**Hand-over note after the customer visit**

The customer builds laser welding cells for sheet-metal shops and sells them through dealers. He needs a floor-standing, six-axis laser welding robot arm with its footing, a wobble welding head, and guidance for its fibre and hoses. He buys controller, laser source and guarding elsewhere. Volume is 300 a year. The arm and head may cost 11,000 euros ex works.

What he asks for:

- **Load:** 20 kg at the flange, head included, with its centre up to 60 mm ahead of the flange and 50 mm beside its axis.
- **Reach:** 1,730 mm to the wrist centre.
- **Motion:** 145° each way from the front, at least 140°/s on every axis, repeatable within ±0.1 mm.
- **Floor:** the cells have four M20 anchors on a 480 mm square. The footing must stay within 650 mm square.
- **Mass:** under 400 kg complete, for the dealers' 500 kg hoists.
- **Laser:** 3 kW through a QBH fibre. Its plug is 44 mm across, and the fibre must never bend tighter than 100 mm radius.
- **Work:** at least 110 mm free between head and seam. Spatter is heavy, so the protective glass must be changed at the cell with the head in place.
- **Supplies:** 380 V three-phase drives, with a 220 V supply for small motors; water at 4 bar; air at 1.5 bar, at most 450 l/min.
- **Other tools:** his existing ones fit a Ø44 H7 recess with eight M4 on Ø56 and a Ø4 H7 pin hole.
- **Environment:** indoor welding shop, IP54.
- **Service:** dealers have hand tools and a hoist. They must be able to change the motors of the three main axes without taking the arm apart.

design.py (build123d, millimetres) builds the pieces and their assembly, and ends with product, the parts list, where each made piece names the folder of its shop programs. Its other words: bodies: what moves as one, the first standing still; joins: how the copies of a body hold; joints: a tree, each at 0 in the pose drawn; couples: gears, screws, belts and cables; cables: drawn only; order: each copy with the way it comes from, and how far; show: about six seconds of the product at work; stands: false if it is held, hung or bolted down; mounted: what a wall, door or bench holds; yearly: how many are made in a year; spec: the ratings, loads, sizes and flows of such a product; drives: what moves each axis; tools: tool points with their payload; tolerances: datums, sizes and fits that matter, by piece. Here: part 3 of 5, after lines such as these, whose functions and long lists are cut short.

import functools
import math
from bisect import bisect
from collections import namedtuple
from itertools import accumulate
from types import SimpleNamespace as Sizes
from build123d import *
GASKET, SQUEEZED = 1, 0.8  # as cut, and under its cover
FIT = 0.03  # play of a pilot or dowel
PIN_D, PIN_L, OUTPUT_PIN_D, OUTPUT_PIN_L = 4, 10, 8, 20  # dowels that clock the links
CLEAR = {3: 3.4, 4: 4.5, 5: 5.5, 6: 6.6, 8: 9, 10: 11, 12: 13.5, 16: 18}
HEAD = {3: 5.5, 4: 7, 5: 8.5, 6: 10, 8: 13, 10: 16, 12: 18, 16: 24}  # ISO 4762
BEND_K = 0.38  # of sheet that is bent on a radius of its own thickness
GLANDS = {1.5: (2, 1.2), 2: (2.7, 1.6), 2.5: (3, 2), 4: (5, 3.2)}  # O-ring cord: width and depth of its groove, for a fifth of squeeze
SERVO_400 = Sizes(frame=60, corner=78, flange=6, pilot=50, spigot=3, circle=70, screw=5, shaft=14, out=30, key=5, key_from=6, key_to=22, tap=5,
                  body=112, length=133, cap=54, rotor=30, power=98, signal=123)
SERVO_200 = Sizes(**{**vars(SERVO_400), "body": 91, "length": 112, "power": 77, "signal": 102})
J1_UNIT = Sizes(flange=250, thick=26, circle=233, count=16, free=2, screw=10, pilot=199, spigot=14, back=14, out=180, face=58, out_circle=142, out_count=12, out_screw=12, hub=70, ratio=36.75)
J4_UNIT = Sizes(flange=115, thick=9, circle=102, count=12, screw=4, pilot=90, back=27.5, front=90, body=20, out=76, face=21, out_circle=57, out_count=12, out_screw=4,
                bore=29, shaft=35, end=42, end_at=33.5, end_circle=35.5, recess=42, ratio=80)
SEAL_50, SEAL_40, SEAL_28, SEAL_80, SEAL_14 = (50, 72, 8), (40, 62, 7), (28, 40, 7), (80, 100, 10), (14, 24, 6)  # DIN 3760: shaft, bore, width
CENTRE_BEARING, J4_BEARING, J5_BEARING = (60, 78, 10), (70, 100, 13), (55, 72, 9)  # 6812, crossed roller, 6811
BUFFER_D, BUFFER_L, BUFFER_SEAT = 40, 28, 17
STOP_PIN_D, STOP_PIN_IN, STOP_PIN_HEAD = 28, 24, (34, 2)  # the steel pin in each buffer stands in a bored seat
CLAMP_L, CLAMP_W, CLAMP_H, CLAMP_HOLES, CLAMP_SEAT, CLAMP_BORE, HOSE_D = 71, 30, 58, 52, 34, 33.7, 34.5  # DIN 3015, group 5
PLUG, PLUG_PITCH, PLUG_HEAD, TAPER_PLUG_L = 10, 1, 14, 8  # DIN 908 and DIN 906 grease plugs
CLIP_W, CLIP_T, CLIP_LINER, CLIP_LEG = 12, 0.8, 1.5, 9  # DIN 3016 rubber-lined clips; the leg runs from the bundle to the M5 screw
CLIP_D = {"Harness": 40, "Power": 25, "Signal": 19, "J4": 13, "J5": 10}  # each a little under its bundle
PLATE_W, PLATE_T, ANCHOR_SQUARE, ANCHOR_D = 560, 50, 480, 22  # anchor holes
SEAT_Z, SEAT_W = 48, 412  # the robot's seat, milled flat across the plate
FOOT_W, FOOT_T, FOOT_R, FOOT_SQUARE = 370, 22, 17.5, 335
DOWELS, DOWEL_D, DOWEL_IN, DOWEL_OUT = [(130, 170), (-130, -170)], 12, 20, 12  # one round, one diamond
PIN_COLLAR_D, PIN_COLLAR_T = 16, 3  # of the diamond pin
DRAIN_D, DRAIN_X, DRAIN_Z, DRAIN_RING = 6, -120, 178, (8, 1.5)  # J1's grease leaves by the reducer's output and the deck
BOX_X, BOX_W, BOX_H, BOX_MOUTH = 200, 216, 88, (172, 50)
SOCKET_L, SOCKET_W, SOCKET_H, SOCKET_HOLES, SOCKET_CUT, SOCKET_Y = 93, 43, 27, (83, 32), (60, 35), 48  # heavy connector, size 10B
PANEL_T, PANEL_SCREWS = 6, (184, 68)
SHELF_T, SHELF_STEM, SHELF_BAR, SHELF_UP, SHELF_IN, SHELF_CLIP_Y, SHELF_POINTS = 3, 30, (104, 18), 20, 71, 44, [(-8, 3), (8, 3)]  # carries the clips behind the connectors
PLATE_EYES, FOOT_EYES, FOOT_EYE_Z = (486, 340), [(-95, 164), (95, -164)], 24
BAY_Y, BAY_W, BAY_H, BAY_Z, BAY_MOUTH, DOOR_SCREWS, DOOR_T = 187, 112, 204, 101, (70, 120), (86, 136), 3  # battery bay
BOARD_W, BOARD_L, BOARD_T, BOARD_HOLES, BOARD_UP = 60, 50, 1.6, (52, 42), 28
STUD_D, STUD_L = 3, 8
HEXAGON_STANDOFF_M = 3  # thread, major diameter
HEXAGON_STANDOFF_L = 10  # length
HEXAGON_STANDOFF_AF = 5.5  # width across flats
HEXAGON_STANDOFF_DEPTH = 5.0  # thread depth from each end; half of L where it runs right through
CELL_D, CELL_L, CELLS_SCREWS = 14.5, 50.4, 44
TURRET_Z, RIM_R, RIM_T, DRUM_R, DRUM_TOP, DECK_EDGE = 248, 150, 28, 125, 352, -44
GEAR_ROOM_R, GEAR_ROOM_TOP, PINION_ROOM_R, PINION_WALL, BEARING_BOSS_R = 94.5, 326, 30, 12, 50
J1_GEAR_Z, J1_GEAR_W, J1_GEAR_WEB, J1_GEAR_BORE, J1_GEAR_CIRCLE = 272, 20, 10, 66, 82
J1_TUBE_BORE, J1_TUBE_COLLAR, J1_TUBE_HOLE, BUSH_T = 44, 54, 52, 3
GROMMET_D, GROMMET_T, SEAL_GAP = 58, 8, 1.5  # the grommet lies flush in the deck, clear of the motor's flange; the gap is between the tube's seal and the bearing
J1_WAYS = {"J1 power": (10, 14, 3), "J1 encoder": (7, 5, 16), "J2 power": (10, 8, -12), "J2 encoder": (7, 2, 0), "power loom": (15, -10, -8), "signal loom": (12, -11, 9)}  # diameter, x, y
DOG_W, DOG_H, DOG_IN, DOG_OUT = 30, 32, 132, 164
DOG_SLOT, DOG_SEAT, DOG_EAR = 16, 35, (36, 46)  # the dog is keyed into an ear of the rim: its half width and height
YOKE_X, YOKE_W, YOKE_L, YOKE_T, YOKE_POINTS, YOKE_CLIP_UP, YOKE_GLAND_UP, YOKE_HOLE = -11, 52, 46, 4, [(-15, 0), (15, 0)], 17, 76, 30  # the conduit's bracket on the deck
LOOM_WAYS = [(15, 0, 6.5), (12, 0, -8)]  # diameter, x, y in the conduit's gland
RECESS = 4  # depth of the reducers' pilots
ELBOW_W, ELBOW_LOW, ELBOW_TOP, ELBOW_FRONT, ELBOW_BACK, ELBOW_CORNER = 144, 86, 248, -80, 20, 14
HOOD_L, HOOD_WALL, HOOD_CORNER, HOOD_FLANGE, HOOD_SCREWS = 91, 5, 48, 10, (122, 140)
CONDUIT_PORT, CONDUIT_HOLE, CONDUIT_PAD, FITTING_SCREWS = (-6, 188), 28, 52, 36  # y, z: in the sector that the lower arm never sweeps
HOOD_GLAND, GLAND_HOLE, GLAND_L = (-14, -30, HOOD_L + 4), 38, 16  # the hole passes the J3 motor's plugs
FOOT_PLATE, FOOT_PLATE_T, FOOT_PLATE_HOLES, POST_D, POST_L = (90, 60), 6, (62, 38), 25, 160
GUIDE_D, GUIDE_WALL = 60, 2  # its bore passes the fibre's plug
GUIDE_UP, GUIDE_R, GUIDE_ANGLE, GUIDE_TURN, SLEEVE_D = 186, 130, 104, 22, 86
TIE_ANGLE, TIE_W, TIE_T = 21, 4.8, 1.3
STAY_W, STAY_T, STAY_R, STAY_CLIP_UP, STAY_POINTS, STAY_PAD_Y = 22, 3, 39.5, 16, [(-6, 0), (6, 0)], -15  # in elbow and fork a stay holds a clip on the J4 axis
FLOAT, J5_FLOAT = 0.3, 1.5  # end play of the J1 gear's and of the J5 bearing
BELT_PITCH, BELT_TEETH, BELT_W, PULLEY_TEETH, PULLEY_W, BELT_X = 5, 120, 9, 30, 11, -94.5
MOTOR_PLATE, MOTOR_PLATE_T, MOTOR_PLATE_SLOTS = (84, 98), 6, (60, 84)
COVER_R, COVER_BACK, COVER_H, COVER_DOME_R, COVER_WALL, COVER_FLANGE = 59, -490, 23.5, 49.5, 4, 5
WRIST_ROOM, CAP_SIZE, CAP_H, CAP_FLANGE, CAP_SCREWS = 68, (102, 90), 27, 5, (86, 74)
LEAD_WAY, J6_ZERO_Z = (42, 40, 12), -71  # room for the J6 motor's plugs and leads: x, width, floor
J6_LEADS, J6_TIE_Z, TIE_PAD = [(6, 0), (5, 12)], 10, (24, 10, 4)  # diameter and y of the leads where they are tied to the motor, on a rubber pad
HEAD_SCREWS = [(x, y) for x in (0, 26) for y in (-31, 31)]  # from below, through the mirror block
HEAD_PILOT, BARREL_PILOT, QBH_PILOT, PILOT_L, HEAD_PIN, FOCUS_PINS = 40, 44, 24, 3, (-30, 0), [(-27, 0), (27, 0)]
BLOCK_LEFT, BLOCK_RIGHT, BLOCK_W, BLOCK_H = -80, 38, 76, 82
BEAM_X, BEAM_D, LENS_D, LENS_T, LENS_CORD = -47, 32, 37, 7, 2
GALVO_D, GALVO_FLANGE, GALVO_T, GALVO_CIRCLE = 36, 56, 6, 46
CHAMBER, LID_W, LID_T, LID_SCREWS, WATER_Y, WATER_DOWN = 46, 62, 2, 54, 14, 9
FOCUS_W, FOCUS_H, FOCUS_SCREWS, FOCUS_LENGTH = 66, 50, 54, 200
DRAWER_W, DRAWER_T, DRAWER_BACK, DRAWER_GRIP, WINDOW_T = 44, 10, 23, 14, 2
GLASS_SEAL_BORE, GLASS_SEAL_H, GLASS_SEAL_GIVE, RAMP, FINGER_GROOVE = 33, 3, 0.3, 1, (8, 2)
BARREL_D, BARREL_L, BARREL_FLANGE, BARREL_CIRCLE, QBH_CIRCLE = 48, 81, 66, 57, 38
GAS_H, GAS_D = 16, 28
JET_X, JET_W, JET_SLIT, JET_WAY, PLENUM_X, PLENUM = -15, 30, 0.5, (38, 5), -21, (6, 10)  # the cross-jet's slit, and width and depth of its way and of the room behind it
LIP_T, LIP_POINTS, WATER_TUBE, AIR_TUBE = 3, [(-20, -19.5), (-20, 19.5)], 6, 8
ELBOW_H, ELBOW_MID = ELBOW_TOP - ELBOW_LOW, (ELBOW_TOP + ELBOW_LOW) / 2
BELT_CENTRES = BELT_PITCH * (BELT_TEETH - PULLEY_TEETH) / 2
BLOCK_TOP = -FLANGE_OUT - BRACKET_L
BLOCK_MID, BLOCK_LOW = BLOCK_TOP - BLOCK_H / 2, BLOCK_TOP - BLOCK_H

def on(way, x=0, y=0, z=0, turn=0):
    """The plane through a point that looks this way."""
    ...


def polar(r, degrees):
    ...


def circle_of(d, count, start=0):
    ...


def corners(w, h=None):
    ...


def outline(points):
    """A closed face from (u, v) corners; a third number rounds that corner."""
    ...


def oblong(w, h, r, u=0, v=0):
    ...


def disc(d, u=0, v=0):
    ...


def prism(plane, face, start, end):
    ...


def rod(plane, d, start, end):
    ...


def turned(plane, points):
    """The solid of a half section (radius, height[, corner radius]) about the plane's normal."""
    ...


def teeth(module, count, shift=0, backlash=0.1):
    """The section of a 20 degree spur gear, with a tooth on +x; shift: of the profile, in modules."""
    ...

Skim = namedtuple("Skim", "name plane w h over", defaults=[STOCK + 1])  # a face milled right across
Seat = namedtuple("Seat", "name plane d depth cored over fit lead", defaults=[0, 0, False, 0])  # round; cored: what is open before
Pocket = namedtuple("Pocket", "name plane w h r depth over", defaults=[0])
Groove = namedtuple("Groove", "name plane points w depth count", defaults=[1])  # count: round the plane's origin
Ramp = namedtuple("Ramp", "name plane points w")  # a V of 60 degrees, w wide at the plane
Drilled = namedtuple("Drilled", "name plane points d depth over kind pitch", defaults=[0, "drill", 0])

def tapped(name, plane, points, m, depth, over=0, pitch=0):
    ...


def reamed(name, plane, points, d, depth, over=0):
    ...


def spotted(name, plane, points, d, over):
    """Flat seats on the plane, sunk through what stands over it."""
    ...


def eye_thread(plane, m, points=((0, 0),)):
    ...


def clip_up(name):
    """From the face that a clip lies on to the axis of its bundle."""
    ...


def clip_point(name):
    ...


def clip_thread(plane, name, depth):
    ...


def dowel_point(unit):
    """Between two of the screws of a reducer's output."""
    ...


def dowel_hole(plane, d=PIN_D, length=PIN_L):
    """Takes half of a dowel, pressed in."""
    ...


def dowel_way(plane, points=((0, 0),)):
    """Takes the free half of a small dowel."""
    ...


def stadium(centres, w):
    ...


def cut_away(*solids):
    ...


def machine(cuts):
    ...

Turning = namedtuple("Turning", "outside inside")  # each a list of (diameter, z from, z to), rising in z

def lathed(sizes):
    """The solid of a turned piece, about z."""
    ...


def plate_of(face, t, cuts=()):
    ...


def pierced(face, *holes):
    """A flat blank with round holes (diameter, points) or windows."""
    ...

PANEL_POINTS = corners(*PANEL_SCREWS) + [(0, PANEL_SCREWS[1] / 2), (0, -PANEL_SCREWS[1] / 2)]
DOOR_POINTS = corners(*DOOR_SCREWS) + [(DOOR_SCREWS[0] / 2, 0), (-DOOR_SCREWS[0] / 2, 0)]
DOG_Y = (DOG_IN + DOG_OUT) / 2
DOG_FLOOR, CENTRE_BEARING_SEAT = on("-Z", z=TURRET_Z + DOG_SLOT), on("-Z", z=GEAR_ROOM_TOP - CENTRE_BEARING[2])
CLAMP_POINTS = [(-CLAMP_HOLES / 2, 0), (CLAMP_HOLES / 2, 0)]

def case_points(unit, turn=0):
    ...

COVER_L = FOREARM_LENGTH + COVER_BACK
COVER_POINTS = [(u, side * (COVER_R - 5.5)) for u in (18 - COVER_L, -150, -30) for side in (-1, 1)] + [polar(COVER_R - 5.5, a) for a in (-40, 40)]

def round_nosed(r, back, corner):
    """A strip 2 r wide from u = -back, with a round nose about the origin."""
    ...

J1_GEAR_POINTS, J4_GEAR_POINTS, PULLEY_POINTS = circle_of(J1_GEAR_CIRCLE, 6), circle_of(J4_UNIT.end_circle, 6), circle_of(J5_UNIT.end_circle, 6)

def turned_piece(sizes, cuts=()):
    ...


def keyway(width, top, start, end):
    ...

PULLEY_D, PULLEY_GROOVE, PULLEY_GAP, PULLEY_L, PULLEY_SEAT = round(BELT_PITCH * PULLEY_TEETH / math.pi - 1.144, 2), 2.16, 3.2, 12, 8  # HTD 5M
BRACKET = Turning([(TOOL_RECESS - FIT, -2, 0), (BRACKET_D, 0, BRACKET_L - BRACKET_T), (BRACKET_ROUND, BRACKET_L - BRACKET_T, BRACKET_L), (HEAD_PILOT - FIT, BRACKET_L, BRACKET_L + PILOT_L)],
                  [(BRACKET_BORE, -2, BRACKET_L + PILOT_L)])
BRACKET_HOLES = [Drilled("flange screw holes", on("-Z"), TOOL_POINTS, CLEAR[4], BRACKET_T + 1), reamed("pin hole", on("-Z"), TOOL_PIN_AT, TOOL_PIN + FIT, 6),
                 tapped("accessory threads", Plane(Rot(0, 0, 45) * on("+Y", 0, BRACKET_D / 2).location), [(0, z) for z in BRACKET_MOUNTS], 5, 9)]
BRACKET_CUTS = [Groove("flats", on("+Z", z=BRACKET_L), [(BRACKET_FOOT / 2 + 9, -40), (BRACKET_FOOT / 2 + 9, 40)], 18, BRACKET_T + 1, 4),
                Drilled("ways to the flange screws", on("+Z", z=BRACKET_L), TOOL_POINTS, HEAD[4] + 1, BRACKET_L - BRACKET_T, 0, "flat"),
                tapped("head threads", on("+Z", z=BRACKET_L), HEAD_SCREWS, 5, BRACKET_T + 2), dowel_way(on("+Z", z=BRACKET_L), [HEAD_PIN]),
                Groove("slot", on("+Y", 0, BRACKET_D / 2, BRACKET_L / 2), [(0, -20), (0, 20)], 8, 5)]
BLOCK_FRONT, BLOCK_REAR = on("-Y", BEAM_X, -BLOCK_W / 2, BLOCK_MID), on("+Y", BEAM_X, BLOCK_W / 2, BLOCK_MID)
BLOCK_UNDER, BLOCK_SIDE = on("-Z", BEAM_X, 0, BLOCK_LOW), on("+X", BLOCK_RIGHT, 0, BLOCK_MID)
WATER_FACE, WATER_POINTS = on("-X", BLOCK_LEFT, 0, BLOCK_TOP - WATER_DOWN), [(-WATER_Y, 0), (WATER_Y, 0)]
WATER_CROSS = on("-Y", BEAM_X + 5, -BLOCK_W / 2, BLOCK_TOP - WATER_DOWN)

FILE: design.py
BARREL_POINTS, GALVO_POINTS, QBH_POINTS = circle_of(BARREL_CIRCLE, 4, 45), circle_of(GALVO_CIRCLE, 4, 45), circle_of(QBH_CIRCLE, 4, 45)
HEAD_DOWELS = [dowel_hole(on("+Z", *HEAD_PIN, BLOCK_TOP)), *(dowel_hole(on("-Z", BEAM_X + x, y, BLOCK_LOW)) for x, y in FOCUS_PINS)]
HEAD_SCREW_SEAT, PILOT_ROOM = on("-Z", z=BLOCK_LOW + 2), PILOT_L + 0.1

BLOCK_CUTS = [
    Pocket("mirror chamber", BLOCK_FRONT, CHAMBER, CHAMBER, 9, (BLOCK_W + CHAMBER) / 2 - 3),
    tapped("lid threads", BLOCK_FRONT, corners(LID_SCREWS), 3, 7),
    tapped("water plug thread", WATER_CROSS, [(0, 0)], 6, 8), Drilled("cross passage", WATER_CROSS, [(0, 0)], 5, BLOCK_W / 2 + WATER_Y),
    Seat("barrel seat", BLOCK_REAR, BARREL_PILOT, PILOT_ROOM, 0, 0, True, 0.5), Seat("beam entry", BLOCK_REAR, BEAM_D, (BLOCK_W - CHAMBER) / 2 + 4), tapped("barrel threads", BLOCK_REAR, BARREL_POINTS, 4, 10),
    Seat("beam exit", BLOCK_UNDER, BEAM_D, (BLOCK_H - CHAMBER) / 2 + 3), tapped("focus block threads", BLOCK_UNDER, corners(FOCUS_SCREWS), 5, 11),
    Seat("scanner recess", BLOCK_SIDE, GALVO_FLANGE + 1, GALVO_T), Seat("scanner bore", BLOCK_SIDE.offset(-GALVO_T), GALVO_D, BLOCK_RIGHT - GALVO_T - BEAM_X - CHAMBER / 2 + 4, 0, 0, True, 0.5),
    tapped("scanner threads", BLOCK_SIDE.offset(-GALVO_T), GALVO_POINTS, 3, 8),
    tapped("water ports", WATER_FACE, WATER_POINTS, PLUG, 8, 0, PLUG_PITCH), Drilled("water passages", WATER_FACE, WATER_POINTS, 6, BEAM_X + 8 - BLOCK_LEFT),
    Seat("bracket seat", on("+Z", z=BLOCK_TOP), HEAD_PILOT, PILOT_L + 0.5, 0, 0, True, 0.5), *HEAD_DOWELS, spotted("head screw seats", HEAD_SCREW_SEAT, HEAD_SCREWS, HEAD[5] + 1, 2),
    *(Drilled("head screw holes", plane, HEAD_SCREWS, CLEAR[5], BLOCK_H / 2 + 1) for plane in (on("+Z", z=BLOCK_TOP), on("-Z", z=BLOCK_LOW)))]
LENS_RING_H = GLANDS[LENS_CORD][1]
LENS_SEAT = LENS_T + LENS_RING_H  # an O-ring presses each lens home
FOCUS_CUTS = [
    Seat("lens seat", on("+Z"), LENS_D + 0.1, LENS_SEAT), Seat("beam bore", on("+Z", z=-LENS_SEAT), BEAM_D, FOCUS_H - LENS_SEAT - DRAWER_T + 1),
    Drilled("screw holes", on("+Z"), corners(FOCUS_SCREWS), CLEAR[5], FOCUS_H + 0.5), dowel_way(on("+Z"), FOCUS_PINS),
    Pocket("drawer slot", on("-Z", 0, DRAWER_BACK - FOCUS_W / 2, -FOCUS_H), DRAWER_W, FOCUS_W, 3.5, DRAWER_T),  # its end stops the drawer under the beam
    Drilled("corner reliefs", on("-Z", 0, DRAWER_BACK - 2, -FOCUS_H), [(side * (DRAWER_W / 2 - 2), 0) for side in (-1, 1)], 6, DRAWER_T, 0, "flat"),
    Seat("mouth of the beam bore", on("-Z", z=DRAWER_T - FOCUS_H), BEAM_D, 1, BEAM_D - 1, lead=0.5),
    Ramp("ramp for the glass's seal", on("-Y", 0, -FOCUS_W / 2, DRAWER_T - FOCUS_H + RAMP - 2.5), [(-LENS_D / 2, 0), (LENS_D / 2, 0)], 5),
    tapped("drawer screw thread", on("+X", FOCUS_W / 2, 0, DRAWER_T / 2 - FOCUS_H), [(-12, 0)], 4, (FOCUS_W - DRAWER_W) / 2 + 2)]
DRAWER_PLAY = 0.2
GLASS_Z = DRAWER_T + GLASS_SEAL_GIVE - GLASS_SEAL_H - WINDOW_T
DRAWER_CUTS = [Seat("glass seat", on("+Z", z=DRAWER_T - DRAWER_PLAY), LENS_D + 0.1, DRAWER_T - DRAWER_PLAY - GLASS_Z),
               Seat("beam bore", on("-Z"), BEAM_D, DRAWER_T - WINDOW_T),
               *(Groove("finger groove", on(side, 0, -(FOCUS_W + DRAWER_GRIP) / 2, z), [(-12, 0), (12, 0)], *FINGER_GROOVE) for side, z in (("+Z", DRAWER_T - DRAWER_PLAY), ("-Z", 0)))]
GAS_PORT, GAS_SEAT = on("-X", -FOCUS_W / 2, 0, -GAS_H / 2), 6
GAS_CUTS = [Seat("beam outlet", on("-Z", z=-GAS_H), GAS_D, GAS_H + 1), Drilled("screw holes", on("-Z", z=-GAS_H), corners(FOCUS_SCREWS), CLEAR[5], GAS_H + 1),
            spotted("screw seats", on("-Z", z=GAS_SEAT - GAS_H), corners(FOCUS_SCREWS), 9.5, GAS_SEAT),
            tapped("gas port", GAS_PORT, [(0, 0)], PLUG, 8, 0, PLUG_PITCH),
            Groove("plenum", on("-Z", PLENUM_X, 0, -GAS_H), [(0, side * (JET_W - PLENUM[0]) / 2) for side in (-1, 1)], *PLENUM),
            Pocket("jet slit", on("-Z", JET_X, 0, -GAS_H), 2 * (JET_X - PLENUM_X) + PLENUM[0], JET_W, PLENUM[0] / 2, JET_SLIT),
            Pocket("way of the jet", on("-Z", JET_X + FOCUS_W / 2, 0, -GAS_H), FOCUS_W, JET_WAY[0], 4.5, JET_WAY[1]),
            tapped("lip threads", on("-Z", z=-GAS_H), LIP_POINTS, 3, 8)]
BARREL_T = 8
BARREL = Turning([(BARREL_PILOT - FIT, -PILOT_L, 0), (BARREL_FLANGE, 0, BARREL_T), (BARREL_D, BARREL_T, BARREL_L)],
                 [(LENS_D + 0.1, -PILOT_L, LENS_SEAT - PILOT_ROOM), (BEAM_D, LENS_SEAT - PILOT_ROOM, BARREL_L - 24), (20, BARREL_L - 24, BARREL_L - PILOT_L - 0.5), (QBH_PILOT, BARREL_L - PILOT_L - 0.5, BARREL_L)])
BARREL_HOLES = [Drilled("flange holes", on("-Z"), BARREL_POINTS, CLEAR[4], BARREL_T + 1), tapped("socket threads", on("+Z", z=BARREL_L), QBH_POINTS, 3, 8)]
DOG_TOP = DOG_SLOT + DOG_H
DOG_CUTS = [Drilled("screw hole", on("+Z", z=DOG_TOP), [(0, DOG_Y)], CLEAR[12], DOG_TOP + 1), spotted("screw seat", on("+Z", z=DOG_SEAT), [(0, DOG_Y)], HEAD[12] + 1, DOG_TOP - DOG_SEAT)]
BLOCKS = {"mirror block": ((BLOCK_LEFT, -BLOCK_W / 2, BLOCK_LOW), (BLOCK_RIGHT, BLOCK_W / 2, BLOCK_TOP)),
          "focus block": ((-FOCUS_W / 2, -FOCUS_W / 2, -FOCUS_H), (FOCUS_W / 2, FOCUS_W / 2, 0)),
          "gas plate": ((-FOCUS_W / 2, -FOCUS_W / 2, -GAS_H), (FOCUS_W / 2, FOCUS_W / 2, 0)),
          "glass drawer": ((-DRAWER_W / 2, -FOCUS_W / 2 - DRAWER_GRIP, 0), (DRAWER_W / 2 - DRAWER_PLAY, DRAWER_BACK, DRAWER_T - DRAWER_PLAY)),
          "stop dog": ((FIT - DOG_W / 2, DOG_IN, 0), (DOG_W / 2 - FIT, DOG_OUT, DOG_TOP))}


def milled_block(name, cuts):
    (x0, y0, z0), (x1, y1, z1) = BLOCKS[name]
    with BuildPart() as piece:
        with Locations((x0, y0, z0)):
            Box(x1 - x0, y1 - y0, z1 - z0, align=Align.MIN)
        machine(cuts)
    return piece.part


def make_head_bracket():
    return turned_piece(BRACKET, BRACKET_HOLES + BRACKET_CUTS)


def make_collimator_barrel():
    return turned_piece(BARREL, BARREL_HOLES)


def make_mirror_block():
    return milled_block("mirror block", BLOCK_CUTS)


def make_focus_block():
    return milled_block("focus block", FOCUS_CUTS)


def make_gas_plate():
    return milled_block("gas plate", GAS_CUTS)


def make_glass_drawer():
    return milled_block("glass drawer", DRAWER_CUTS)


def make_stop_dog():
    return milled_block("stop dog", DOG_CUTS)


# ==== Plates and gaskets: the blank as cut, its thickness, and what is drilled afterwards

Flat = namedtuple("Flat", "blank t cuts", defaults=[()])
SOCKET_POINTS = [(u + side * SOCKET_Y, v) for side in (-1, 1) for u, v in corners(*SOCKET_HOLES)]
BOARD_POINTS = [(u, v + BOARD_UP) for u, v in corners(*BOARD_HOLES)]
CELLS_POINTS = [(0, side * CELLS_SCREWS / 2 - BOARD_UP) for side in (-1, 1)]
PANEL, DOOR = oblong(BOX_W - 6, BOX_H - 6, 5), oblong(DOOR_SCREWS[0] + 16, DOOR_SCREWS[1] + 16, 6)
PLATE_JIG = [Drilled("anchor holes", on("+Z", z=PLATE_T), corners(ANCHOR_SQUARE), ANCHOR_D, PLATE_T + 1)]
PLATE_CUTS = [Skim("robot's seat", on("+Z", z=SEAT_Z, turn=90), PLATE_W + 6, SEAT_W, PLATE_T - SEAT_Z),
              tapped("foot threads", on("+Z", z=SEAT_Z), corners(FOOT_SQUARE), 16, 32), reamed("dowel holes", on("+Z", z=SEAT_Z), DOWELS, DOWEL_D, DOWEL_IN),
              eye_thread(on("+Z", z=PLATE_T), 16, corners(*PLATE_EYES))]
BASE_PLATE = Flat(oblong(PLATE_W, PLATE_W, 6), PLATE_T, PLATE_JIG + PLATE_CUTS)
CONNECTOR_PLATE = Flat(pierced(PANEL, (CLEAR[5], PANEL_POINTS), *(oblong(*SOCKET_CUT, 2, side * SOCKET_Y) for side in (-1, 1))), PANEL_T,
                       [tapped("socket and shelf threads", on("+Z", z=PANEL_T), SOCKET_POINTS + SHELF_POINTS, 4, PANEL_T + 2)])
BATTERY_DOOR = Flat(pierced(DOOR, (CLEAR[5], DOOR_POINTS)), DOOR_T, [Drilled("stud holes", on("+Z", z=DOOR_T), BOARD_POINTS + CELLS_POINTS, STUD_D, DOOR_T + 1)])
J5_MOTOR_PLATE = Flat(pierced(oblong(*MOTOR_PLATE, 9), (SERVO_400.pilot + 0.3, [(0, 0)]), *(Pos(*p) * stadium(6, CLEAR[5]) for p in corners(*MOTOR_PLATE_SLOTS))), MOTOR_PLATE_T,
                      [tapped("motor threads", on("+Z", z=MOTOR_PLATE_T), circle_of(SERVO_400.circle, 4, 45), 5, MOTOR_PLATE_T + 2)])  # the slots tension the belt
POST_FOOT = Flat(pierced(oblong(*FOOT_PLATE, 6), (POST_D + 0.2, [(0, 0)]), (CLEAR[6], corners(*FOOT_PLATE_HOLES))), FOOT_PLATE_T)
CHAMBER_LID = Flat(pierced(oblong(LID_W, LID_W, 4), (CLEAR[3], corners(LID_SCREWS))), LID_T)
JET_LIP = Flat(pierced(outline([(x, side * y, 2) for side in (-1, 1) for x, y in ((JET_X, 25), (JET_X - 7, 25), (JET_X - 16, 16))[::side]]), (CLEAR[3], LIP_POINTS)), LIP_T)  # it leaves the plate's screws free
CONNECTOR_GASKET = Flat(pierced(PANEL, (CLEAR[5], PANEL_POINTS), oblong(*BOX_MOUTH, 8)), GASKET)
DOOR_GASKET = Flat(pierced(DOOR, (CLEAR[5], DOOR_POINTS), oblong(*BAY_MOUTH, 6)), GASKET)
HOOD_GASKET = Flat(pierced(oblong(ELBOW_W - 1, ELBOW_H - 1, ELBOW_CORNER), (CLEAR[5], corners(*HOOD_SCREWS)), oblong(ELBOW_W - 16, ELBOW_H - 14, HOOD_CORNER - 10)), GASKET)
COVER_GASKET = Flat(pierced(round_nosed(COVER_R, COVER_L, 14), (CLEAR[4], COVER_POINTS), round_nosed(COVER_DOME_R - 2, COVER_L - 8, 14)), GASKET)
CAP_GASKET = Flat(pierced(oblong(*CAP_SIZE, 8), (CLEAR[4], corners(*CAP_SCREWS)), oblong(2 * LEAD_WAY[0] + 2, WRIST_ROOM + 4, 14)), GASKET)
LID_GASKET = Flat(pierced(CHAMBER_LID.blank, oblong(CHAMBER, CHAMBER, 9)), GASKET)
BATTERY_BOARD = Flat(pierced(oblong(BOARD_W, BOARD_L, 2), (3.2, corners(*BOARD_HOLES))), BOARD_T)


def make_base_plate():
    return plate_of(*BASE_PLATE)


def make_connector_plate():
    return plate_of(*CONNECTOR_PLATE)


def make_battery_door():
    return plate_of(*BATTERY_DOOR)


def make_j5_motor_plate():
    return plate_of(*J5_MOTOR_PLATE)


def make_post_foot():
    return plate_of(*POST_FOOT)


def make_chamber_lid():
    return plate_of(*CHAMBER_LID)


def make_jet_lip():
    return plate_of(*JET_LIP)


def make_connector_gasket():
    return plate_of(*CONNECTOR_GASKET)


def make_door_gasket():
    return plate_of(*DOOR_GASKET)


def make_hood_gasket():
    return plate_of(*HOOD_GASKET)


def make_cover_gasket():
    return plate_of(*COVER_GASKET)


def make_cap_gasket():
    return plate_of(*CAP_GASKET)


def make_lid_gasket():
    return plate_of(*LID_GASKET)


def make_battery_board():
    return plate_of(*BATTERY_BOARD)


# ==== Brackets of the harness. Each stands on z = 0, and its legs are folded up square to it, with their outer faces at these y

Bent = namedtuple("Bent", "blank t cuts legs")


def bend_zone(t, leg):
    """Where on the blank a leg's bend starts and ends."""
    start = abs(leg) - 2 * t
    return math.copysign(start, leg), math.copysign(start + math.pi / 2 * (1 + BEND_K) * t, leg)


def unfolded(t, leg, height):
    """Where on the blank this height of a leg lies."""
    return bend_zone(t, leg)[1] + math.copysign(1, leg) * (height - 2 * t)


def folded(blank, t, cuts, legs):
    flat = plate_of(blank, t)
    with BuildPart() as piece:
        add(flat)
        for leg in legs:
            side, (start, end) = math.copysign(1, leg), bend_zone(t, leg)
            split(bisect_by=Plane((0, start, 0), z_dir=(0, -side, 0)))
            revolve(piece.faces().sort_by_distance((0, start, t / 2))[0], Axis((0, start, 2 * t), (side, 0, 0)), 90)
            add(Pos(0, start, 2 * t) * Rot(90 * side, 0, 0) * Pos(0, -end, -2 * t) * flat.split(Plane((0, end, 0), z_dir=(0, side, 0))))
        machine(cuts)
    return piece.part


def shelf_blank():
    near, far = (unfolded(SHELF_T, SHELF_UP, SHELF_IN + side * SHELF_BAR[1] / 2) for side in (-1, 1))
    half = [(SHELF_STEM / 2, -4), (SHELF_STEM / 2, near), (SHELF_BAR[0] / 2, near), (SHELF_BAR[0] / 2, far)]
    return pierced(outline([(side * u, v, 4) for side in (-1, 1) for u, v in half[::side]]), (CLEAR[4], SHELF_POINTS))


def yoke_blank():
    front, gland = unfolded(YOKE_T, -YOKE_L / 2, YOKE_CLIP_UP + 9), unfolded(YOKE_T, YOKE_L / 2, YOKE_GLAND_UP)
    rear = gland + YOKE_W / 2
    return pierced(oblong(YOKE_W, rear - front, 5, 0, (rear + front) / 2), (CLEAR[6], YOKE_POINTS), (YOKE_HOLE, [(0, gland)]))


def stay_blank():
    low, high = (unfolded(STAY_T, STAY_LEG, STAY_CLIP_UP + side * 7) for side in (-1, 1))
    half, tab = STAY_W / 2, clip_point("J4")[0] + 7
    return outline([(-half, -4.5, 3), (half, -4.5, 3), (half, low, 2), (tab, low, 3), (tab, high, 3), (-half, high, 3)])


STAY_LEG = STAY_R - clip_up("J4")
SHELF_CLIP_SEATS = {"Power": on("-Y", SHELF_CLIP_Y, SHELF_UP - SHELF_T, SHELF_IN, 180), "Signal": on("-Y", -SHELF_CLIP_Y, SHELF_UP - SHELF_T, SHELF_IN)}
YOKE_CLIP_SEAT, YOKE_GLAND_SEAT = on("-Y", -YOKE_X, -YOKE_L / 2, YOKE_CLIP_UP, 180), on("+Y", 0, YOKE_L / 2, YOKE_GLAND_UP)
STAY_CLIP_SEAT = on("+Y", 0, STAY_LEG, STAY_CLIP_UP, 180)
HARNESS_SHELF = Bent(shelf_blank(), SHELF_T, [clip_thread(plane, name, SHELF_T + 2) for name, plane in SHELF_CLIP_SEATS.items()], [SHELF_UP])
CONDUIT_BRACKET = Bent(yoke_blank(), YOKE_T, [clip_thread(YOKE_CLIP_SEAT, "Harness", YOKE_T + 2), tapped("gland threads", YOKE_GLAND_SEAT, corners(FITTING_SCREWS), 4, YOKE_T + 2)], [-YOKE_L / 2, YOKE_L / 2])
CLIP_STAY = Bent(stay_blank(), STAY_T, [Drilled("screw holes", on("-Z"), STAY_POINTS, CLEAR[4], STAY_T + 1), clip_thread(STAY_CLIP_SEAT, "J4", STAY_T + 2)], [STAY_LEG])


def make_harness_shelf():
    return folded(*HARNESS_SHELF)


def make_conduit_bracket():
    return folded(*CONDUIT_BRACKET)


def make_clip_stay():
    return folded(*CLIP_STAY)


# ==== Hose guide: a bent tube on a post. The arc's crown is at the origin.

GUIDE_LEG = 12
POST_CUTS = [Seat("saddle", on("+X", POST_D / 2, 0, GUIDE_UP - 0.75), GUIDE_D, POST_D + 1, GUIDE_D - 16)]  # the bend stands 0.75 proud of it in the middle


def guide_end(side, out=0):
    """A point on the guide's axis beyond the end of its arc, and the way out."""
    a = math.radians(GUIDE_ANGLE / 2)
    way = Vector(side * math.cos(a), 0, -math.sin(a))
    return Vector(side * GUIDE_R * math.sin(a), 0, GUIDE_R * (math.cos(a) - 1)) + way * out, way


def arched_tube(d, bore):
    with BuildPart() as tube:
        with BuildLine() as path:
            Line(guide_end(-1, GUIDE_LEG)[0], guide_end(-1)[0])
            ThreePointArc(guide_end(-1)[0], (0, 0, 0), guide_end(1)[0])
            Line(guide_end(1)[0], guide_end(1, GUIDE_LEG)[0])
        with BuildSketch(Plane(guide_end(-1, GUIDE_LEG)[0], (0, 1, 0), guide_end(-1)[1])):
            Circle(d / 2)
            Circle(bore / 2, mode=Mode.SUBTRACT)
        sweep(path=path.wire())
    return tube.part


def make_hose_guide():
    return arched_tube(GUIDE_D, GUIDE_D - 2 * GUIDE_WALL)


def make_foam_shell():
    return split(arched_tube(SLEEVE_D, GUIDE_D) - rod(on("-Z"), POST_D + 0.2, 0, SLEEVE_D), Plane.XZ.offset(0.05))


def make_hose_post():
    with BuildPart() as post:
        with BuildSketch():
            Circle(POST_D / 2)
            Circle(POST_D / 2 - GUIDE_WALL, mode=Mode.SUBTRACT)
        extrude(amount=POST_L)
        machine(POST_CUTS)
    return post.part


# ==== Bought pieces

def hexagon(across):
    return outline(circle_of(across / math.cos(math.pi / 6), 6))


def ring(d, bore, start, end):
    return turned(Plane.XY, [(bore / 2, start), (d / 2, start), (d / 2, end), (bore / 2, end)])


def bores(plane, points, d, depth):
    cut_away(*(prism(plane, disc(d, *p), -depth, 0) for p in points))


@functools.cache
def make_screw(m, length):
    """ISO 4762."""
    r = HEAD[m] / 2
    with BuildPart() as screw:
        add(turned(Plane.XY, [(0, -length), (m / 2 - 0.4, -length), (m / 2, 0.4 - length), (m / 2, 0), (r, 0), (r, 0.9 * m), (r - 0.1 * m, m), (0, m)]))
        cut_away(prism(Plane.XY, hexagon({3: 2.5, 4: 3, 5: 4, 6: 5, 8: 6, 10: 8, 12: 10, 16: 14}[m]), 0.45 * m, m))
    return screw.part


def make_set_screw(m, length):
    return rod(Plane.XY, m, -length, 0).cut(prism(Plane.XY, hexagon(m / 2), -length / 2, 0))


def make_dowel(d, length):
    return turned(Plane.XY, [(0, 0), (0.4 * d, 0), (d / 2, 0.1 * d), (d / 2, length - 0.1 * d), (0.4 * d, length), (0, length)])


def make_relieved_dowel(d, shank, tip):
    """Its tip is relieved along x, so that it only stops a piloted piece from turning."""
    with BuildPart() as pin:
        add(make_dowel(d, shank + tip))
        diamond = outline([(0.38 * d, 0), (0, 0.68 * d), (-0.38 * d, 0), (0, -0.68 * d)])
        cut_away(prism(Plane.XY, pierced(disc(2 * d), diamond), shank, shank + tip))
        add(rod(Plane.XY, d + (0.03 if d > 10 else 0.02), 2, shank))  # shank r6
    return pin.part


def make_diamond_pin():
    """Its collar lies between plate and base."""
    with BuildPart() as pin:
        add(make_relieved_dowel(DOWEL_D, DOWEL_IN, DOWEL_OUT))
        add(rod(Plane.XY, PIN_COLLAR_D, DOWEL_IN, DOWEL_IN + PIN_COLLAR_T))
    return pin.part


def make_blind_plug(hole, head, high):
    r = hole / 2
    return turned(Plane.XY, [(0, -8), (r - 0.5, -8), (r + 0.2, -7), (r + 0.2, 0), (head / 2, 0), (head / 2, high, high / 1.5), (0, high)])


def make_grommet():
    """It closes the turret's deck over the J1 tube and turns with it, with a way for each cable."""
    r = GROMMET_D / 2
    with BuildPart() as grommet:
        add(turned(Plane.XY, [(0, -GROMMET_T), (r - 0.5, -GROMMET_T), (r + 0.5, 1 - GROMMET_T), (r + 0.5, 0), (0, 0)]))
        cut_away(*(rod(on("+Z", x, y), d, -GROMMET_T, 0) for d, x, y in J1_WAYS.values()))
    return grommet.part


def make_edge_bush(way, seat, d):
    """For the mouth of a tube whose bore is seat."""
    bore, spigot = way / 2, seat / 2 + 0.5
    return turned(Plane.XY, [(bore, -8), (spigot - 0.9, -8), (spigot, -7), (spigot, 0), (d / 2, 0), (d / 2, BUSH_T, 1), (bore, BUSH_T, 1.5)])


def make_cable_tie():
    with BuildPart() as tie:
        add(ring(SLEEVE_D + 2 * TIE_T, SLEEVE_D, -TIE_W / 2, TIE_W / 2))
        add(prism(on("+X"), oblong(7, 8, 1), SLEEVE_D / 2 + 0.5, SLEEVE_D / 2 + 6))
    return tie.part


def make_motor_tie():
    """Drawn tight round the J6 motor and over its two leads."""
    side, flute, pad = SERVO_200.frame / 2, SERVO_200.frame / 2 - 10, SERVO_200.frame / 2 + TIE_PAD[2]
    leads = [(pad + d, y + way * d / 2) for way, (d, y) in zip((-1, 1), J6_LEADS)]
    inside = outline([*leads, (side, flute + 0.5), (flute, side), (-flute, side), (-side, flute), (-side, -flute), (-flute, -side), (flute, -side), (side, -flute)])
    with BuildPart() as tie:
        extrude(Face(inside.outer_wire().offset_2d(TIE_T)), TIE_W / 2, both=True)
        add(prism(Plane.XY, oblong(6, 7, 1, pad + 3, -13), -4, 4))
        extrude(inside, 4, both=True, mode=Mode.SUBTRACT)
    return tie.part


def make_clip_band(name):
    """Its legs lie on z = 0, screwed shut, and the bundle runs along y."""
    axis, (screw, _) = on("+Y", z=clip_up(name)), clip_point(name)
    with BuildPart() as band:
        add(rod(axis, 2 * clip_up(name), -CLIP_W / 2, CLIP_W / 2))
        extrude(Pos(screw, 0) * round_nosed(CLIP_W / 2, screw - 1, 0.5), 2 * CLIP_T, dir=(0, 0, 1))
        cut_away(rod(axis, CLIP_D[name] + 2 * CLIP_LINER, -CLIP_W, CLIP_W))
        bores(Plane.XY.offset(2 * CLIP_T), [(screw, 0)], 5.3, 2 * CLIP_T)
    return band.part


def make_clip_liner(name):
    axis = on("+Y", z=clip_up(name))
    with BuildPart() as liner:
        add(rod(axis, CLIP_D[name] + 2 * CLIP_LINER, -CLIP_W / 2 - 1, CLIP_W / 2 + 1))
        cut_away(rod(axis, CLIP_D[name], -CLIP_W, CLIP_W))
    return liner.part


def make_clinch_stud():
    """Its flat head, which sinks flush into the sheet's far face on z = 0, is left off"""
    return turned(Plane.XY, [(0, 0), (STUD_D / 2, 0), (STUD_D / 2, STUD_L - 0.36), (STUD_D / 2 - 0.36, STUD_L), (0, STUD_L)])


def make_hexagon_standoff_standoff():
    up = (Align.CENTER, Align.CENTER, Align.MIN)
    with BuildPart() as standoff:
        Cylinder(0.59 * HEXAGON_STANDOFF_AF, HEXAGON_STANDOFF_L, align=up)
        chamfer(standoff.edges().filter_by(GeomType.CIRCLE), 0.08 * HEXAGON_STANDOFF_AF)  # turned ends, which cut the hexagon's corners
        with BuildSketch():
            RegularPolygon(HEXAGON_STANDOFF_AF / 2, 6, major_radius=False, rotation=30)
        extrude(amount=HEXAGON_STANDOFF_L, mode=Mode.INTERSECT)
        with Locations((0, 0, 0), (0, 0, HEXAGON_STANDOFF_L - HEXAGON_STANDOFF_DEPTH)):
            Cylinder(HEXAGON_STANDOFF_M / 2, HEXAGON_STANDOFF_DEPTH, align=up, mode=Mode.SUBTRACT)  # threads, at their major diameter
    return standoff.part


RING_TERMINAL_HOLE = 5.3  # hole in the ring
RING_TERMINAL_B = 9.5  # ring's outer diameter
RING_TERMINAL_T = 0.8  # ring thickness
RING_TERMINAL_F = 7.3  # from the stud's axis to the sleeve
RING_TERMINAL_H = 10.5  # sleeve length
RING_TERMINAL_BARREL = 4.0  # barrel's outer diameter; its bore is BARREL - 2 T
RING_TERMINAL_BARRELL = 4.8  # barrel length
RING_TERMINAL_SLEEVE = 4.9  # sleeve diameter before crimping


def make_ring_terminal_terminal():
    with BuildPart() as terminal:
        with BuildSketch():
            Circle(RING_TERMINAL_B / 2)
            with Locations((RING_TERMINAL_F / 2 - 0.1, 0)):
                Rectangle(RING_TERMINAL_F - 0.2, 0.85 * RING_TERMINAL_BARREL)  # the neck, which runs into the barrel
            Circle(RING_TERMINAL_HOLE / 2, mode=Mode.SUBTRACT)
        extrude(amount=RING_TERMINAL_T)
        with BuildSketch(Plane.YZ.offset(RING_TERMINAL_F - 0.8)):
            with Locations((0, RING_TERMINAL_BARREL / 2)):
                Circle(RING_TERMINAL_BARREL / 2)
                Circle(RING_TERMINAL_BARREL / 2 - RING_TERMINAL_T, mode=Mode.SUBTRACT)
        extrude(amount=RING_TERMINAL_BARRELL)
    return terminal.part


def make_ring_terminal_sleeve():
    with BuildPart() as sleeve:
        with BuildSketch(Plane.YZ.offset(RING_TERMINAL_F)):
            with Locations((0, RING_TERMINAL_BARREL / 2)):
                Circle(RING_TERMINAL_SLEEVE / 2)
                Circle(RING_TERMINAL_BARREL / 2 + 0.03, mode=Mode.SUBTRACT)
        extrude(amount=RING_TERMINAL_H)
        fillet(sleeve.edges().filter_by(GeomType.CIRCLE).group_by(Axis.X)[-1].sort_by(SortBy.RADIUS)[-1], 0.2)
    return sleeve.part


def make_o_ring(bore, cord):
    return Solid.make_torus((bore + cord) / 2, cord / 2)


def make_shaft_seal(shaft, d, w):
    """A steel-backed ring with a sprung lip; its open side is on z = 0."""
    r = shaft / 2
    return turned(Plane.XY, [(r, 1.5), (r + 1.5, 0.6), (r + 2.5, 2.5), (r + 2.5, w - 2), (d / 2 - 1.5, w - 2), (d / 2 - 1.5, 0), (d / 2, 0), (d / 2, w), (r + 0.8, w), (r + 0.8, 3.5), (r, 2)])


def make_bearing_ring(size, outer):
    """The rolling elements are drawn as a ridge on the inner ring."""
    bore, d, w = size
    pitch, ridge, play = (bore + d) / 4, (d - bore) / 10, 0.02
    track = lambda r: [(r, 0), (r, w / 2 - ridge), (r + ridge, w / 2), (r, w / 2 + ridge), (r, w)]
    if outer:
        return turned(Plane.XY, [*track(pitch + play), (d / 2 - 0.6, w), (d / 2, w - 0.6), (d / 2, 0.6), (d / 2 - 0.6, 0)])
    return turned(Plane.XY, [*track(pitch - play), (bore / 2 + 0.6, w), (bore / 2, w - 0.6), (bore / 2, 0.6), (bore / 2 + 0.6, 0)])


def servo_rooms(m):
    """Diameter, from and to of the stator, the brake and the encoder."""
    return (0.86 * m.frame, 0.13 * m.length, 0.58 * m.length), (0.7 * m.frame, 0.66 * m.length, m.body - 4), (m.cap - 12, m.body + 2, m.length - 5)


SMALL_GRIP, SMALL_PLUG_L, PLUG_GRIP, PLUG_L = 3, 8, 8, 30  # thread on the sockets, and the plugs beyond them


def servo_sockets(m):
    """The faces of the power and encoder sockets, on the +y side, and their threads."""
    if m.frame < 100:
        return [(on("+Y", 0, m.frame / 2 + SMALL_GRIP, z), 10) for z in (m.power, m.signal)]
    return [(on("+Y", 0, m.frame / 2 + 16, m.power), 26), (on("+Y", 0, m.cap / 2 + 20, m.signal), 20)]

def make_servo_housing(m):
    """The flange is on z = 0 and the shaft points down."""
    square = oblong(m.frame, m.frame, 1).intersect(disc(m.corner)).faces()[0]
    screws, head = circle_of(m.circle, 4, 45), HEAD[m.screw]
    flutes = [oblong(3 * head, 3 * head, head / 2, u + math.copysign(head - 0.7, u), v + math.copysign(head - 0.7, v)) for u, v in screws]
    section_of_body = square.cut(*flutes).faces()[0]
    with BuildPart() as housing:
        extrude(square, m.flange, dir=(0, 0, 1))
        extrude(section_of_body, m.body, dir=(0, 0, 1))
        add(rod(Plane.XY, m.pilot - FIT, -m.spigot, 0))
        add(turned(Plane.XY, [(0, m.body), (m.cap / 2, m.body), (m.cap / 2, m.length, m.cap / 12), (0, m.length)]))
        for z in (0.13 * m.length, 0.62 * m.length):  # joints of the end shields
            cut_away(prism(Plane.XY, pierced(oblong(2 * m.frame, 2 * m.frame, 1), oblong(m.frame - 1.6, m.frame - 1.6, 1)), z, z + 1))
        for plane, d in servo_sockets(m):
            if m.frame < 100:
                add([prism(plane, oblong(d + 3, d + 3, 2), -16, -SMALL_GRIP), rod(plane, d, -SMALL_GRIP, 0)])
            else:
                add([prism(plane, oblong(d + 6, d + 6, 3), -26, -10), rod(plane, d, -10, 0)])
        bores(Plane.XY.offset(m.flange), screws, CLEAR[m.screw], m.flange)
        cut_away(rod(Plane.XY, m.shaft + 0.06, -m.spigot, m.body + 3))
        if m.frame < 100:  # its own oil seal; the larger servos stand behind a seal in their seat
            cut_away(rod(Plane.XY, SEAL_14[1], -m.spigot, SEAL_14[2] - m.spigot))
        for d, start, end in servo_rooms(m):
            cut_away(rod(Plane.XY, d, start, end).intersect(prism(Plane.XY, oblong(m.frame - 8, m.frame - 8, m.frame / 2 - 4.01), start, end)).solids()[0].cut(*(prism(Plane.XY, disc(head + 5, *p), start, end) for p in screws)))
    return housing.part


def make_servo_stator(m):
    d, start, end = servo_rooms(m)[0]
    d = min(d, m.circle - HEAD[m.screw] - 5)
    return ring(d, m.rotor + 1.2, start, end)


def make_servo_brake(m):
    d, start, end = servo_rooms(m)[1]
    return ring(d, m.shaft + 1, start, end)


def make_servo_encoder(m):
    d, start, end = servo_rooms(m)[2]
    return turned(Plane.XY, [(m.shaft / 2 + 0.5, start), (d / 2, start), (d / 2, end), (0, end), (0, end - 3), (m.shaft / 2 + 0.5, end - 3)])


def make_servo_seal(m):
    with BuildPart() as seal:
        add(Pos(0, 0, -m.spigot) * make_shaft_seal(*SEAL_14))
    return seal.part


def make_servo_rotor(m):
    _, start, end = servo_rooms(m)[0]
    with BuildPart() as rotor:
        add(turned(Plane.XY, [(0, -m.out), (m.shaft / 2 - 0.8, -m.out), (m.shaft / 2, 0.8 - m.out), (m.shaft / 2, m.length - 9), (0, m.length - 9)]))
        add(rod(Plane.XY, m.rotor, start + 0.5, end - 0.5))
        add(keyway(m.key, m.shaft / 2 + 0.4 * m.key, -m.key_to, -m.key_from))
        bores(on("-Z", z=-m.out), [(0, 0)], m.tap, 20)
    return rotor.part


def make_motor_plug(d):
    """A coupling nut and back shell, on the socket's face."""
    return turned(Plane.XY, [(d / 2, -PLUG_GRIP), (d / 2 + 4, -PLUG_GRIP), (d / 2 + 4, 8), (d / 2 + 1, 9), (d / 2 + 1, PLUG_L - 8), (d / 2 - 3, PLUG_L), (0, PLUG_L), (0, 0), (d / 2, 0)])


def make_small_plug():
    """The small servos' oblong plugs are drawn round"""
    return turned(Plane.XY, [(5, -SMALL_GRIP), (6.5, -SMALL_GRIP), (6.5, 3), (4.5, SMALL_PLUG_L), (0, SMALL_PLUG_L), (0, 0), (5, 0)])


ANGLE_PLUG = (4, 10)  # height of its lead, and its mouth along -y


def make_angle_plug():
    """Its lead runs along the motor, toward the shaft."""
    with BuildPart() as plug:
        add(turned(Plane.XY, [(5, -SMALL_GRIP), (6.5, -SMALL_GRIP), (6.5, SMALL_PLUG_L, 1), (0, SMALL_PLUG_L), (0, 0), (5, 0)]))
        add(rod(on("-Y", z=ANGLE_PLUG[0]), 7.5, 0, ANGLE_PLUG[1]))
    return plug.part


def cycloidal_output(u, play=0):
    r, low = u.out / 2, 6 - u.back - play
    return [(0, low), (r - 12 + play, low), (r - 12 + play, 2 - play), (r + 2 + play, 2 - play), (r + 2 + play, u.thick - 4 + play), (r + play, u.thick - 4 + play), (r + play, u.face - 0.5), (r - 0.5, u.face), (0, u.face)]


def make_cycloidal_case(u):
    """The flange seats on z = 0, and the output looks up."""
    r = (u.pilot - FIT) / 2
    back = [(r - 6, -u.back), (r - 6, -u.spigot)] if u.back > u.spigot else []
    with BuildPart() as case:
        add(turned(Plane.XY, [(u.hub / 2 + 0.05, -u.back), *back, (r - 0.5, -u.spigot), (r, 0.5 - u.spigot), (r, 0), (u.flange / 2, 0), (u.flange / 2, u.thick - 1), (u.flange / 2 - 1, u.thick),
                              (r, u.thick), (r, u.face - RECESS - 2), (u.hub / 2 + 0.05, u.face - RECESS - 2)]))
        cut_away(turned(Plane.XY, cycloidal_output(u, 0.05)))
        bores(Plane.XY.offset(u.thick), case_points(u), CLEAR[u.screw], u.thick)
    return case.part


def make_cycloidal_output(u):
    with BuildPart() as carrier:
        add(turned(Plane.XY, cycloidal_output(u)) & rod(Plane.XY, 2 * u.out, -u.back, u.face - RECESS - 1))
        add(turned(Plane.XY, [(0, 0), (u.out / 2 - 20, 0), ((u.out - FIT) / 2, u.face - RECESS - 1), ((u.out - FIT) / 2, u.face - 0.5), (u.out / 2 - 0.5, u.face), (0, u.face)]))
        cut_away(rod(Plane.XY, u.hub + 0.1, -u.back, 2.5), rod(Plane.XY, SEAL_50[0] if u is J1_UNIT else 24, 0, u.face))
        bores(Plane.XY.offset(u.face), circle_of(u.out_circle, u.out_count), u.out_screw, 2 * u.out_screw)
        bores(Plane.XY.offset(u.face), [dowel_point(u)], OUTPUT_PIN_D + FIT, OUTPUT_PIN_L / 2 + 1)
        if u is J1_UNIT:  # the grease's way out
            bores(Plane.XY.offset(u.face), [[-v for v in dowel_point(u)]], DRAIN_D, u.face + u.back)
    return carrier.part


def make_cycloidal_input(u, p):
    """The crank gears that mesh with the pinion are drawn as one ring round it"""
    with BuildPart() as hub:
        add(rod(Plane.XY, u.hub, 1 - u.back, 2))
        cut_away(prism(Plane.XY, teeth(1.02 * p.module, p.count, p.shift, -0.1), -u.back, 3))
    return hub.part


def make_centre_gear_hub():
    """It runs between the reducer's own bearing and one in the turret's roof."""
    top, shoulder, end = TURRET_Z - J1_GEAR_Z, TURRET_Z - CENTRE_BEARING_SEAT.origin.Z + FLOAT, TURRET_Z - GEAR_ROOM_TOP
    with BuildPart() as hub:
        add([rod(Plane.XY, J1_UNIT.hub, top, 2), rod(Plane.XY, J1_GEAR_CIRCLE + 14, top, -J1_UNIT.back - 0.5), rod(Plane.XY, J1_GEAR_BORE - FIT, shoulder, top)])
        add(lathed(Turning([(CENTRE_BEARING[0], end, top)], [(0, end, top)])))
        cut_away(rod(Plane.XY, SEAL_50[0] + 4, end, 2))
        bores(on("-Z", z=top), J1_GEAR_POINTS, 6, 9.5)
    return hub.part


def make_wave_housing(u):
    """The flange stands on z = 0, and the output looks up."""
    with BuildPart() as housing:
        add([rod(Plane.XY, u.pilot - FIT, -u.back, 0), rod(Plane.XY, u.flange - FIT, 0, u.thick), rod(Plane.XY, u.front - FIT, 0, u.body)])
        cut_away(rod(Plane.XY, u.out + 0.1, u.thick + 1, u.body), rod(Plane.XY, u.shaft + 0.1, -u.back, u.body))
        bores(Plane.XY.offset(u.thick), wave_points(u), CLEAR[u.screw], u.thick)
    return housing.part


def wave_points(u):
    return circle_of(u.circle, u.count, 15 if u.count == 12 else 0)


def make_wave_output(u):
    with BuildPart() as output:
        add(ring(u.out - FIT, u.shaft + 0.1 if u.end else 10, u.thick + 1.05, u.face))
        bores(Plane.XY.offset(u.face), circle_of(u.out_circle, u.out_count), u.out_screw, 8)
        bores(Plane.XY.offset(u.face), [dowel_point(u)], PIN_D + FIT, PIN_L / 2 + 1)
        if u is J4_UNIT:
            bores(Plane.XY.offset(u.face), [(0, 0)], u.recess, 3)
    return output.part


def make_wave_generator(u):
    with BuildPart() as generator:
        add(ring(u.shaft, u.bore, -u.end_at, u.face - 3 if u.end else u.thick + 0.5))
        if u.end:
            add(ring(u.end - FIT, u.bore, -u.end_at, -u.back - 0.4))
            bores(on("-Z", z=-u.end_at), circle_of(u.end_circle, 6), 3, 5.5)
        else:  # keyed, and drawn onto the shaft's end by a screw
            add(ring(u.bore + 1, CLEAR[SERVO_200.tap], 0, u.web))
            cut_away(keyway(SERVO_200.key, u.bore / 2 + 0.47 * SERVO_200.key, -u.end_at, 0))
    return generator.part


def make_motor_pulley():
    """HTD 5M, flanged; its hub stands on z = 0."""
    m, hub = SERVO_400, 8
    gap = Pos(PULLEY_D / 2 - PULLEY_GROOVE + PULLEY_GAP / 2 + 2, 0) * stadium(4, PULLEY_GAP)
    with BuildPart() as pulley:
        add(prism(Plane.XY, disc(PULLEY_D).cut(*(Rot(0, 0, 360 * k / PULLEY_TEETH) * gap for k in range(PULLEY_TEETH))).faces()[0], hub + 1, hub + 1 + PULLEY_W))
        add([rod(Plane.XY, 28, 0, hub), *(rod(Plane.XY, PULLEY_D + 5, z, z + 1) for z in (hub, hub + 1 + PULLEY_W))])
        cut_away(rod(Plane.XY, m.shaft, 0, 3 * hub), keyway(m.key, m.shaft / 2 + 0.47 * m.key, 0, 3 * hub), rod(on("+X", z=hub / 2), 4, 0, 14))
    return pulley.part


def make_belt():
    """HTD 5M round two equal pulleys, at the origin and on +x."""
    r, tooth = BELT_PITCH * PULLEY_TEETH / (2 * math.pi), [(-1.5, 0), (-1.2, 1.3), (-0.5, 1.94), (0.5, 1.94), (1.2, 1.3), (1.5, 0)]

    def along(s, h):
        half, s = divmod(s, BELT_CENTRES + math.pi * r)
        u, v = polar(r + h, 90 - math.degrees(max(s - BELT_CENTRES, 0) / r))
        u += min(s, BELT_CENTRES)
        return (BELT_CENTRES - u, -v) if half else (u, v)

    inside = outline([along((k + 0.5) * BELT_PITCH + u, -0.57 - depth) for k in range(BELT_TEETH) for u, depth in tooth])
    return prism(Plane.XY, pierced(Pos(BELT_CENTRES / 2, 0) * stadium(BELT_CENTRES, 2 * r + 2.3), inside), -BELT_W / 2, BELT_W / 2)


def make_buffer():
    """A sleeve on the stop pin, shut in under its head."""
    r, top = STOP_PIN_D / 2, BUFFER_L - STOP_PIN_HEAD[1]
    return turned(Plane.XY, [(r, 0), (BUFFER_D / 2, 0, 1), (BUFFER_D / 2, top, 2), (r, top)])


def make_grease_plug():
    return turned(Plane.XY, [(0, -7), (PLUG / 2, -7), (PLUG / 2, 0), (PLUG_HEAD / 2, 0), (PLUG_HEAD / 2, 3), (0, 3)]).cut(prism(Plane.XY, hexagon(5), -2, 3))


def make_hose_clamp():
    """Two halves that squeeze a hose along y, drawn as one"""
    with BuildPart() as clamp:
        extrude(oblong(CLAMP_L, CLAMP_W, 5), CLAMP_H, dir=(0, 0, 1))
        cut_away(rod(on("+Y", z=CLAMP_H / 2), CLAMP_BORE, -CLAMP_W, CLAMP_W))
        cut_away(prism(Plane.XY, pierced(oblong(CLAMP_L + 2, CLAMP_W + 2, 5), oblong(CLAMP_L - 2, CLAMP_W - 2, 4)), CLAMP_H / 2 - 0.5, CLAMP_H / 2 + 0.5))
        bores(Plane.XY.offset(CLAMP_H), CLAMP_POINTS, CLEAR[6], CLAMP_H)
        bores(Plane.XY.offset(CLAMP_H), CLAMP_POINTS, 11.5, CLAMP_H - CLAMP_SEAT)
    return clamp.part


def poles(d, columns, rows, length, u=0, width=24):
    """A field of contacts: their diameter and places."""
    return d, [(u + length * ((i + 0.5) / columns - 0.5), width * ((j + 0.5) / rows - 0.5)) for i in range(columns) for j in range(rows)]


MODULE = 14.7  # of a modular insert
POWER_POLES = [*(field for u in (-MODULE, 0) for field in (poles(5, 1, 3, 6, u - 3), poles(2.5, 1, 4, 4, u + 4))), poles(3, 2, 4, 12, MODULE)]
SIGNAL_POLES = [poles(3, 7, 6, 49)]


def make_heavy_connector(fields):
    with BuildPart() as socket:
        extrude(oblong(SOCKET_L, SOCKET_W, 4), 4, dir=(0, 0, 1))
        extrude(oblong(SOCKET_L - 21, SOCKET_W - 4, 4), SOCKET_H, dir=(0, 0, 1))
        cut_away(prism(Plane.XY, oblong(SOCKET_L - 26, SOCKET_W - 9, 2), SOCKET_H - 14, SOCKET_H))
        add(prism(Plane.XY, oblong(SOCKET_CUT[0] - 2, SOCKET_CUT[1] - 6, 2), -16, SOCKET_H - 5))  # insert
        for d, points in fields:
            bores(Plane.XY.offset(SOCKET_H - 5), points, d, 8)
        add([rod(on("+Y", u, 0, 16), 6, side * (SOCKET_W / 2 - 3), side * (SOCKET_W / 2 + 3)) for u in (-22, 22) for side in (-1, 1)])  # pins for the hood's levers
        bores(Plane.XY.offset(4), corners(*SOCKET_HOLES), CLEAR[4], 4)
    return socket.part


def make_cell_pack():
    """Two cells side by side in a sleeve, along x."""
    return prism(on("+X", z=CELL_D / 2 + 0.5), stadium(CELL_D, CELL_D + 1), -CELL_L / 2 - 1, CELL_L / 2 + 1)


def make_cell_clip():
    with BuildPart() as clip:
        extrude(oblong(14, CELLS_SCREWS + 10, 3), 3, dir=(0, 0, 1))
        extrude(oblong(CELL_L + 8, 2 * CELL_D + 5, 2), 14, dir=(0, 0, 1))
        cut_away(Pos(0, 0, 2) * make_cell_pack(), prism(Plane.XY, oblong(CELL_L + 2, 2 * CELL_D - 1.5, 1), 10, 15))
        bores(Plane.XY.offset(3), [(0, side * CELLS_SCREWS / 2) for side in (-1, 1)], CLEAR[3], 3)
    return clip.part


def make_conduit_fitting():
    with BuildPart() as fitting:
        extrude(oblong(FITTING_SCREWS + 10, FITTING_SCREWS + 10, 5), 5, dir=(0, 0, 1))
        add(rod(Plane.XY, HOSE_D + 7, 0, 32))
        cut_away(rod(Plane.XY, CONDUIT_HOLE, 0, 32), rod(Plane.XY, HOSE_D + 1, 8, 32))
        bores(Plane.XY.offset(5), corners(FITTING_SCREWS), CLEAR[4], 5)
    return fitting.part


def make_conduit_gland():
    """The same fitting with a slit insert that seals round the two looms; they are drawn as one"""
    with BuildPart() as gland:
        add([make_conduit_fitting(), rod(Plane.XY, YOKE_HOLE - 0.4, -YOKE_T, 8)])
        cut_away(*(rod(on("+Z", x, y), d, -YOKE_T, 8) for d, x, y in LOOM_WAYS))
    return gland.part


GLAND_WAYS = [(9, 6, 0), (6, -6, 0)]  # diameter, x, y


def make_gland():
    """Two halves and a slit insert close round leads that have their plugs on; they are drawn as one"""
    with BuildPart() as gland:
        extrude(oblong(FITTING_SCREWS + 10, FITTING_SCREWS + 10, 5), 5, dir=(0, 0, 1))
        add(turned(Plane.XY, [(0, -3), (GLAND_HOLE / 2 - 0.2, -3), (GLAND_HOLE / 2 - 0.2, GLAND_L, 3), (0, GLAND_L)]))
        cut_away(*(rod(on("+Z", x, y), d, -3, GLAND_L) for d, x, y in GLAND_WAYS))
        bores(Plane.XY.offset(5), corners(FITTING_SCREWS), CLEAR[4], 5)
    return gland.part


ELBOW_FITTING = (13, 22)  # height of the tube's axis, and its mouth along +y


def make_push_in_elbow(tube):
    up, mouth = ELBOW_FITTING
    with BuildPart() as fitting:
        extrude(hexagon(12), 5, dir=(0, 0, 1))
        add([rod(Plane.XY, PLUG, -6, 0), rod(Plane.XY, 11, 0, up + tube / 2 + 3.5), rod(on("+Y", z=up), tube + 6, 0, mouth)])
        cut_away(rod(Plane.XY, tube - 1, -6, up + 2), rod(on("+Y", z=up), tube + 0.2, 0, mouth))
    return fitting.part


def make_glass_seal():
    """A jacket with two crowned lips, for the glass on z = 0 and the slot's roof. The spring between them is left out"""
    bore, r, h = GLASS_SEAL_BORE / 2, LENS_D / 2, GLASS_SEAL_H
    lip = [(r - 0.6, 0.9), (bore, 0.7), (bore, 0.2), (bore + 0.4, 0), (bore + 0.9, 0), (r, 0.6)]
    return turned(Plane.XY, lip + [(u, h - z) for u, z in lip[::-1]])


def make_lens():
    """Plano-convex, with a flat land at its edge."""
    r = LENS_D / 2
    with BuildPart() as lens:
        with BuildSketch(Plane.XZ):
            with BuildLine():
                Polyline((r - 3, LENS_T), (r, LENS_T), (r, 0), (0, 0), (0, LENS_T + 1.2))
                SagittaArc((0, LENS_T + 1.2), (r - 3, LENS_T), 0.3)
            make_face()
        revolve(axis=Axis.Z)
    return lens.part


def make_wobble_scanner():
    """A galvanometer; the flange stands on z = 0. The mirror's face lies on the axis and looks to +x and -y, between the collimator and the focusing lens."""
    mirror_z = BEAM_X - BLOCK_RIGHT + GALVO_T
    with BuildPart() as scanner:
        add([rod(Plane.XY, GALVO_FLANGE, 0, GALVO_T - 3), rod(Plane.XY, GALVO_D - FIT, mirror_z + CHAMBER / 2, 0), rod(Plane.XY, 6, mirror_z + 12, 0), rod(Plane.XY, 14, 0, GALVO_T + 4)])
        add(prism(on("+Z", turn=45), oblong(34, 3, 0.5, 0, 1.5), mirror_z - 14, mirror_z + 14))
        bores(Plane.XY.offset(GALVO_T - 3), GALVO_POINTS, CLEAR[3], GALVO_T)
    return scanner.part


QBH_L, FIBRE_PLUG_L = 50, 70
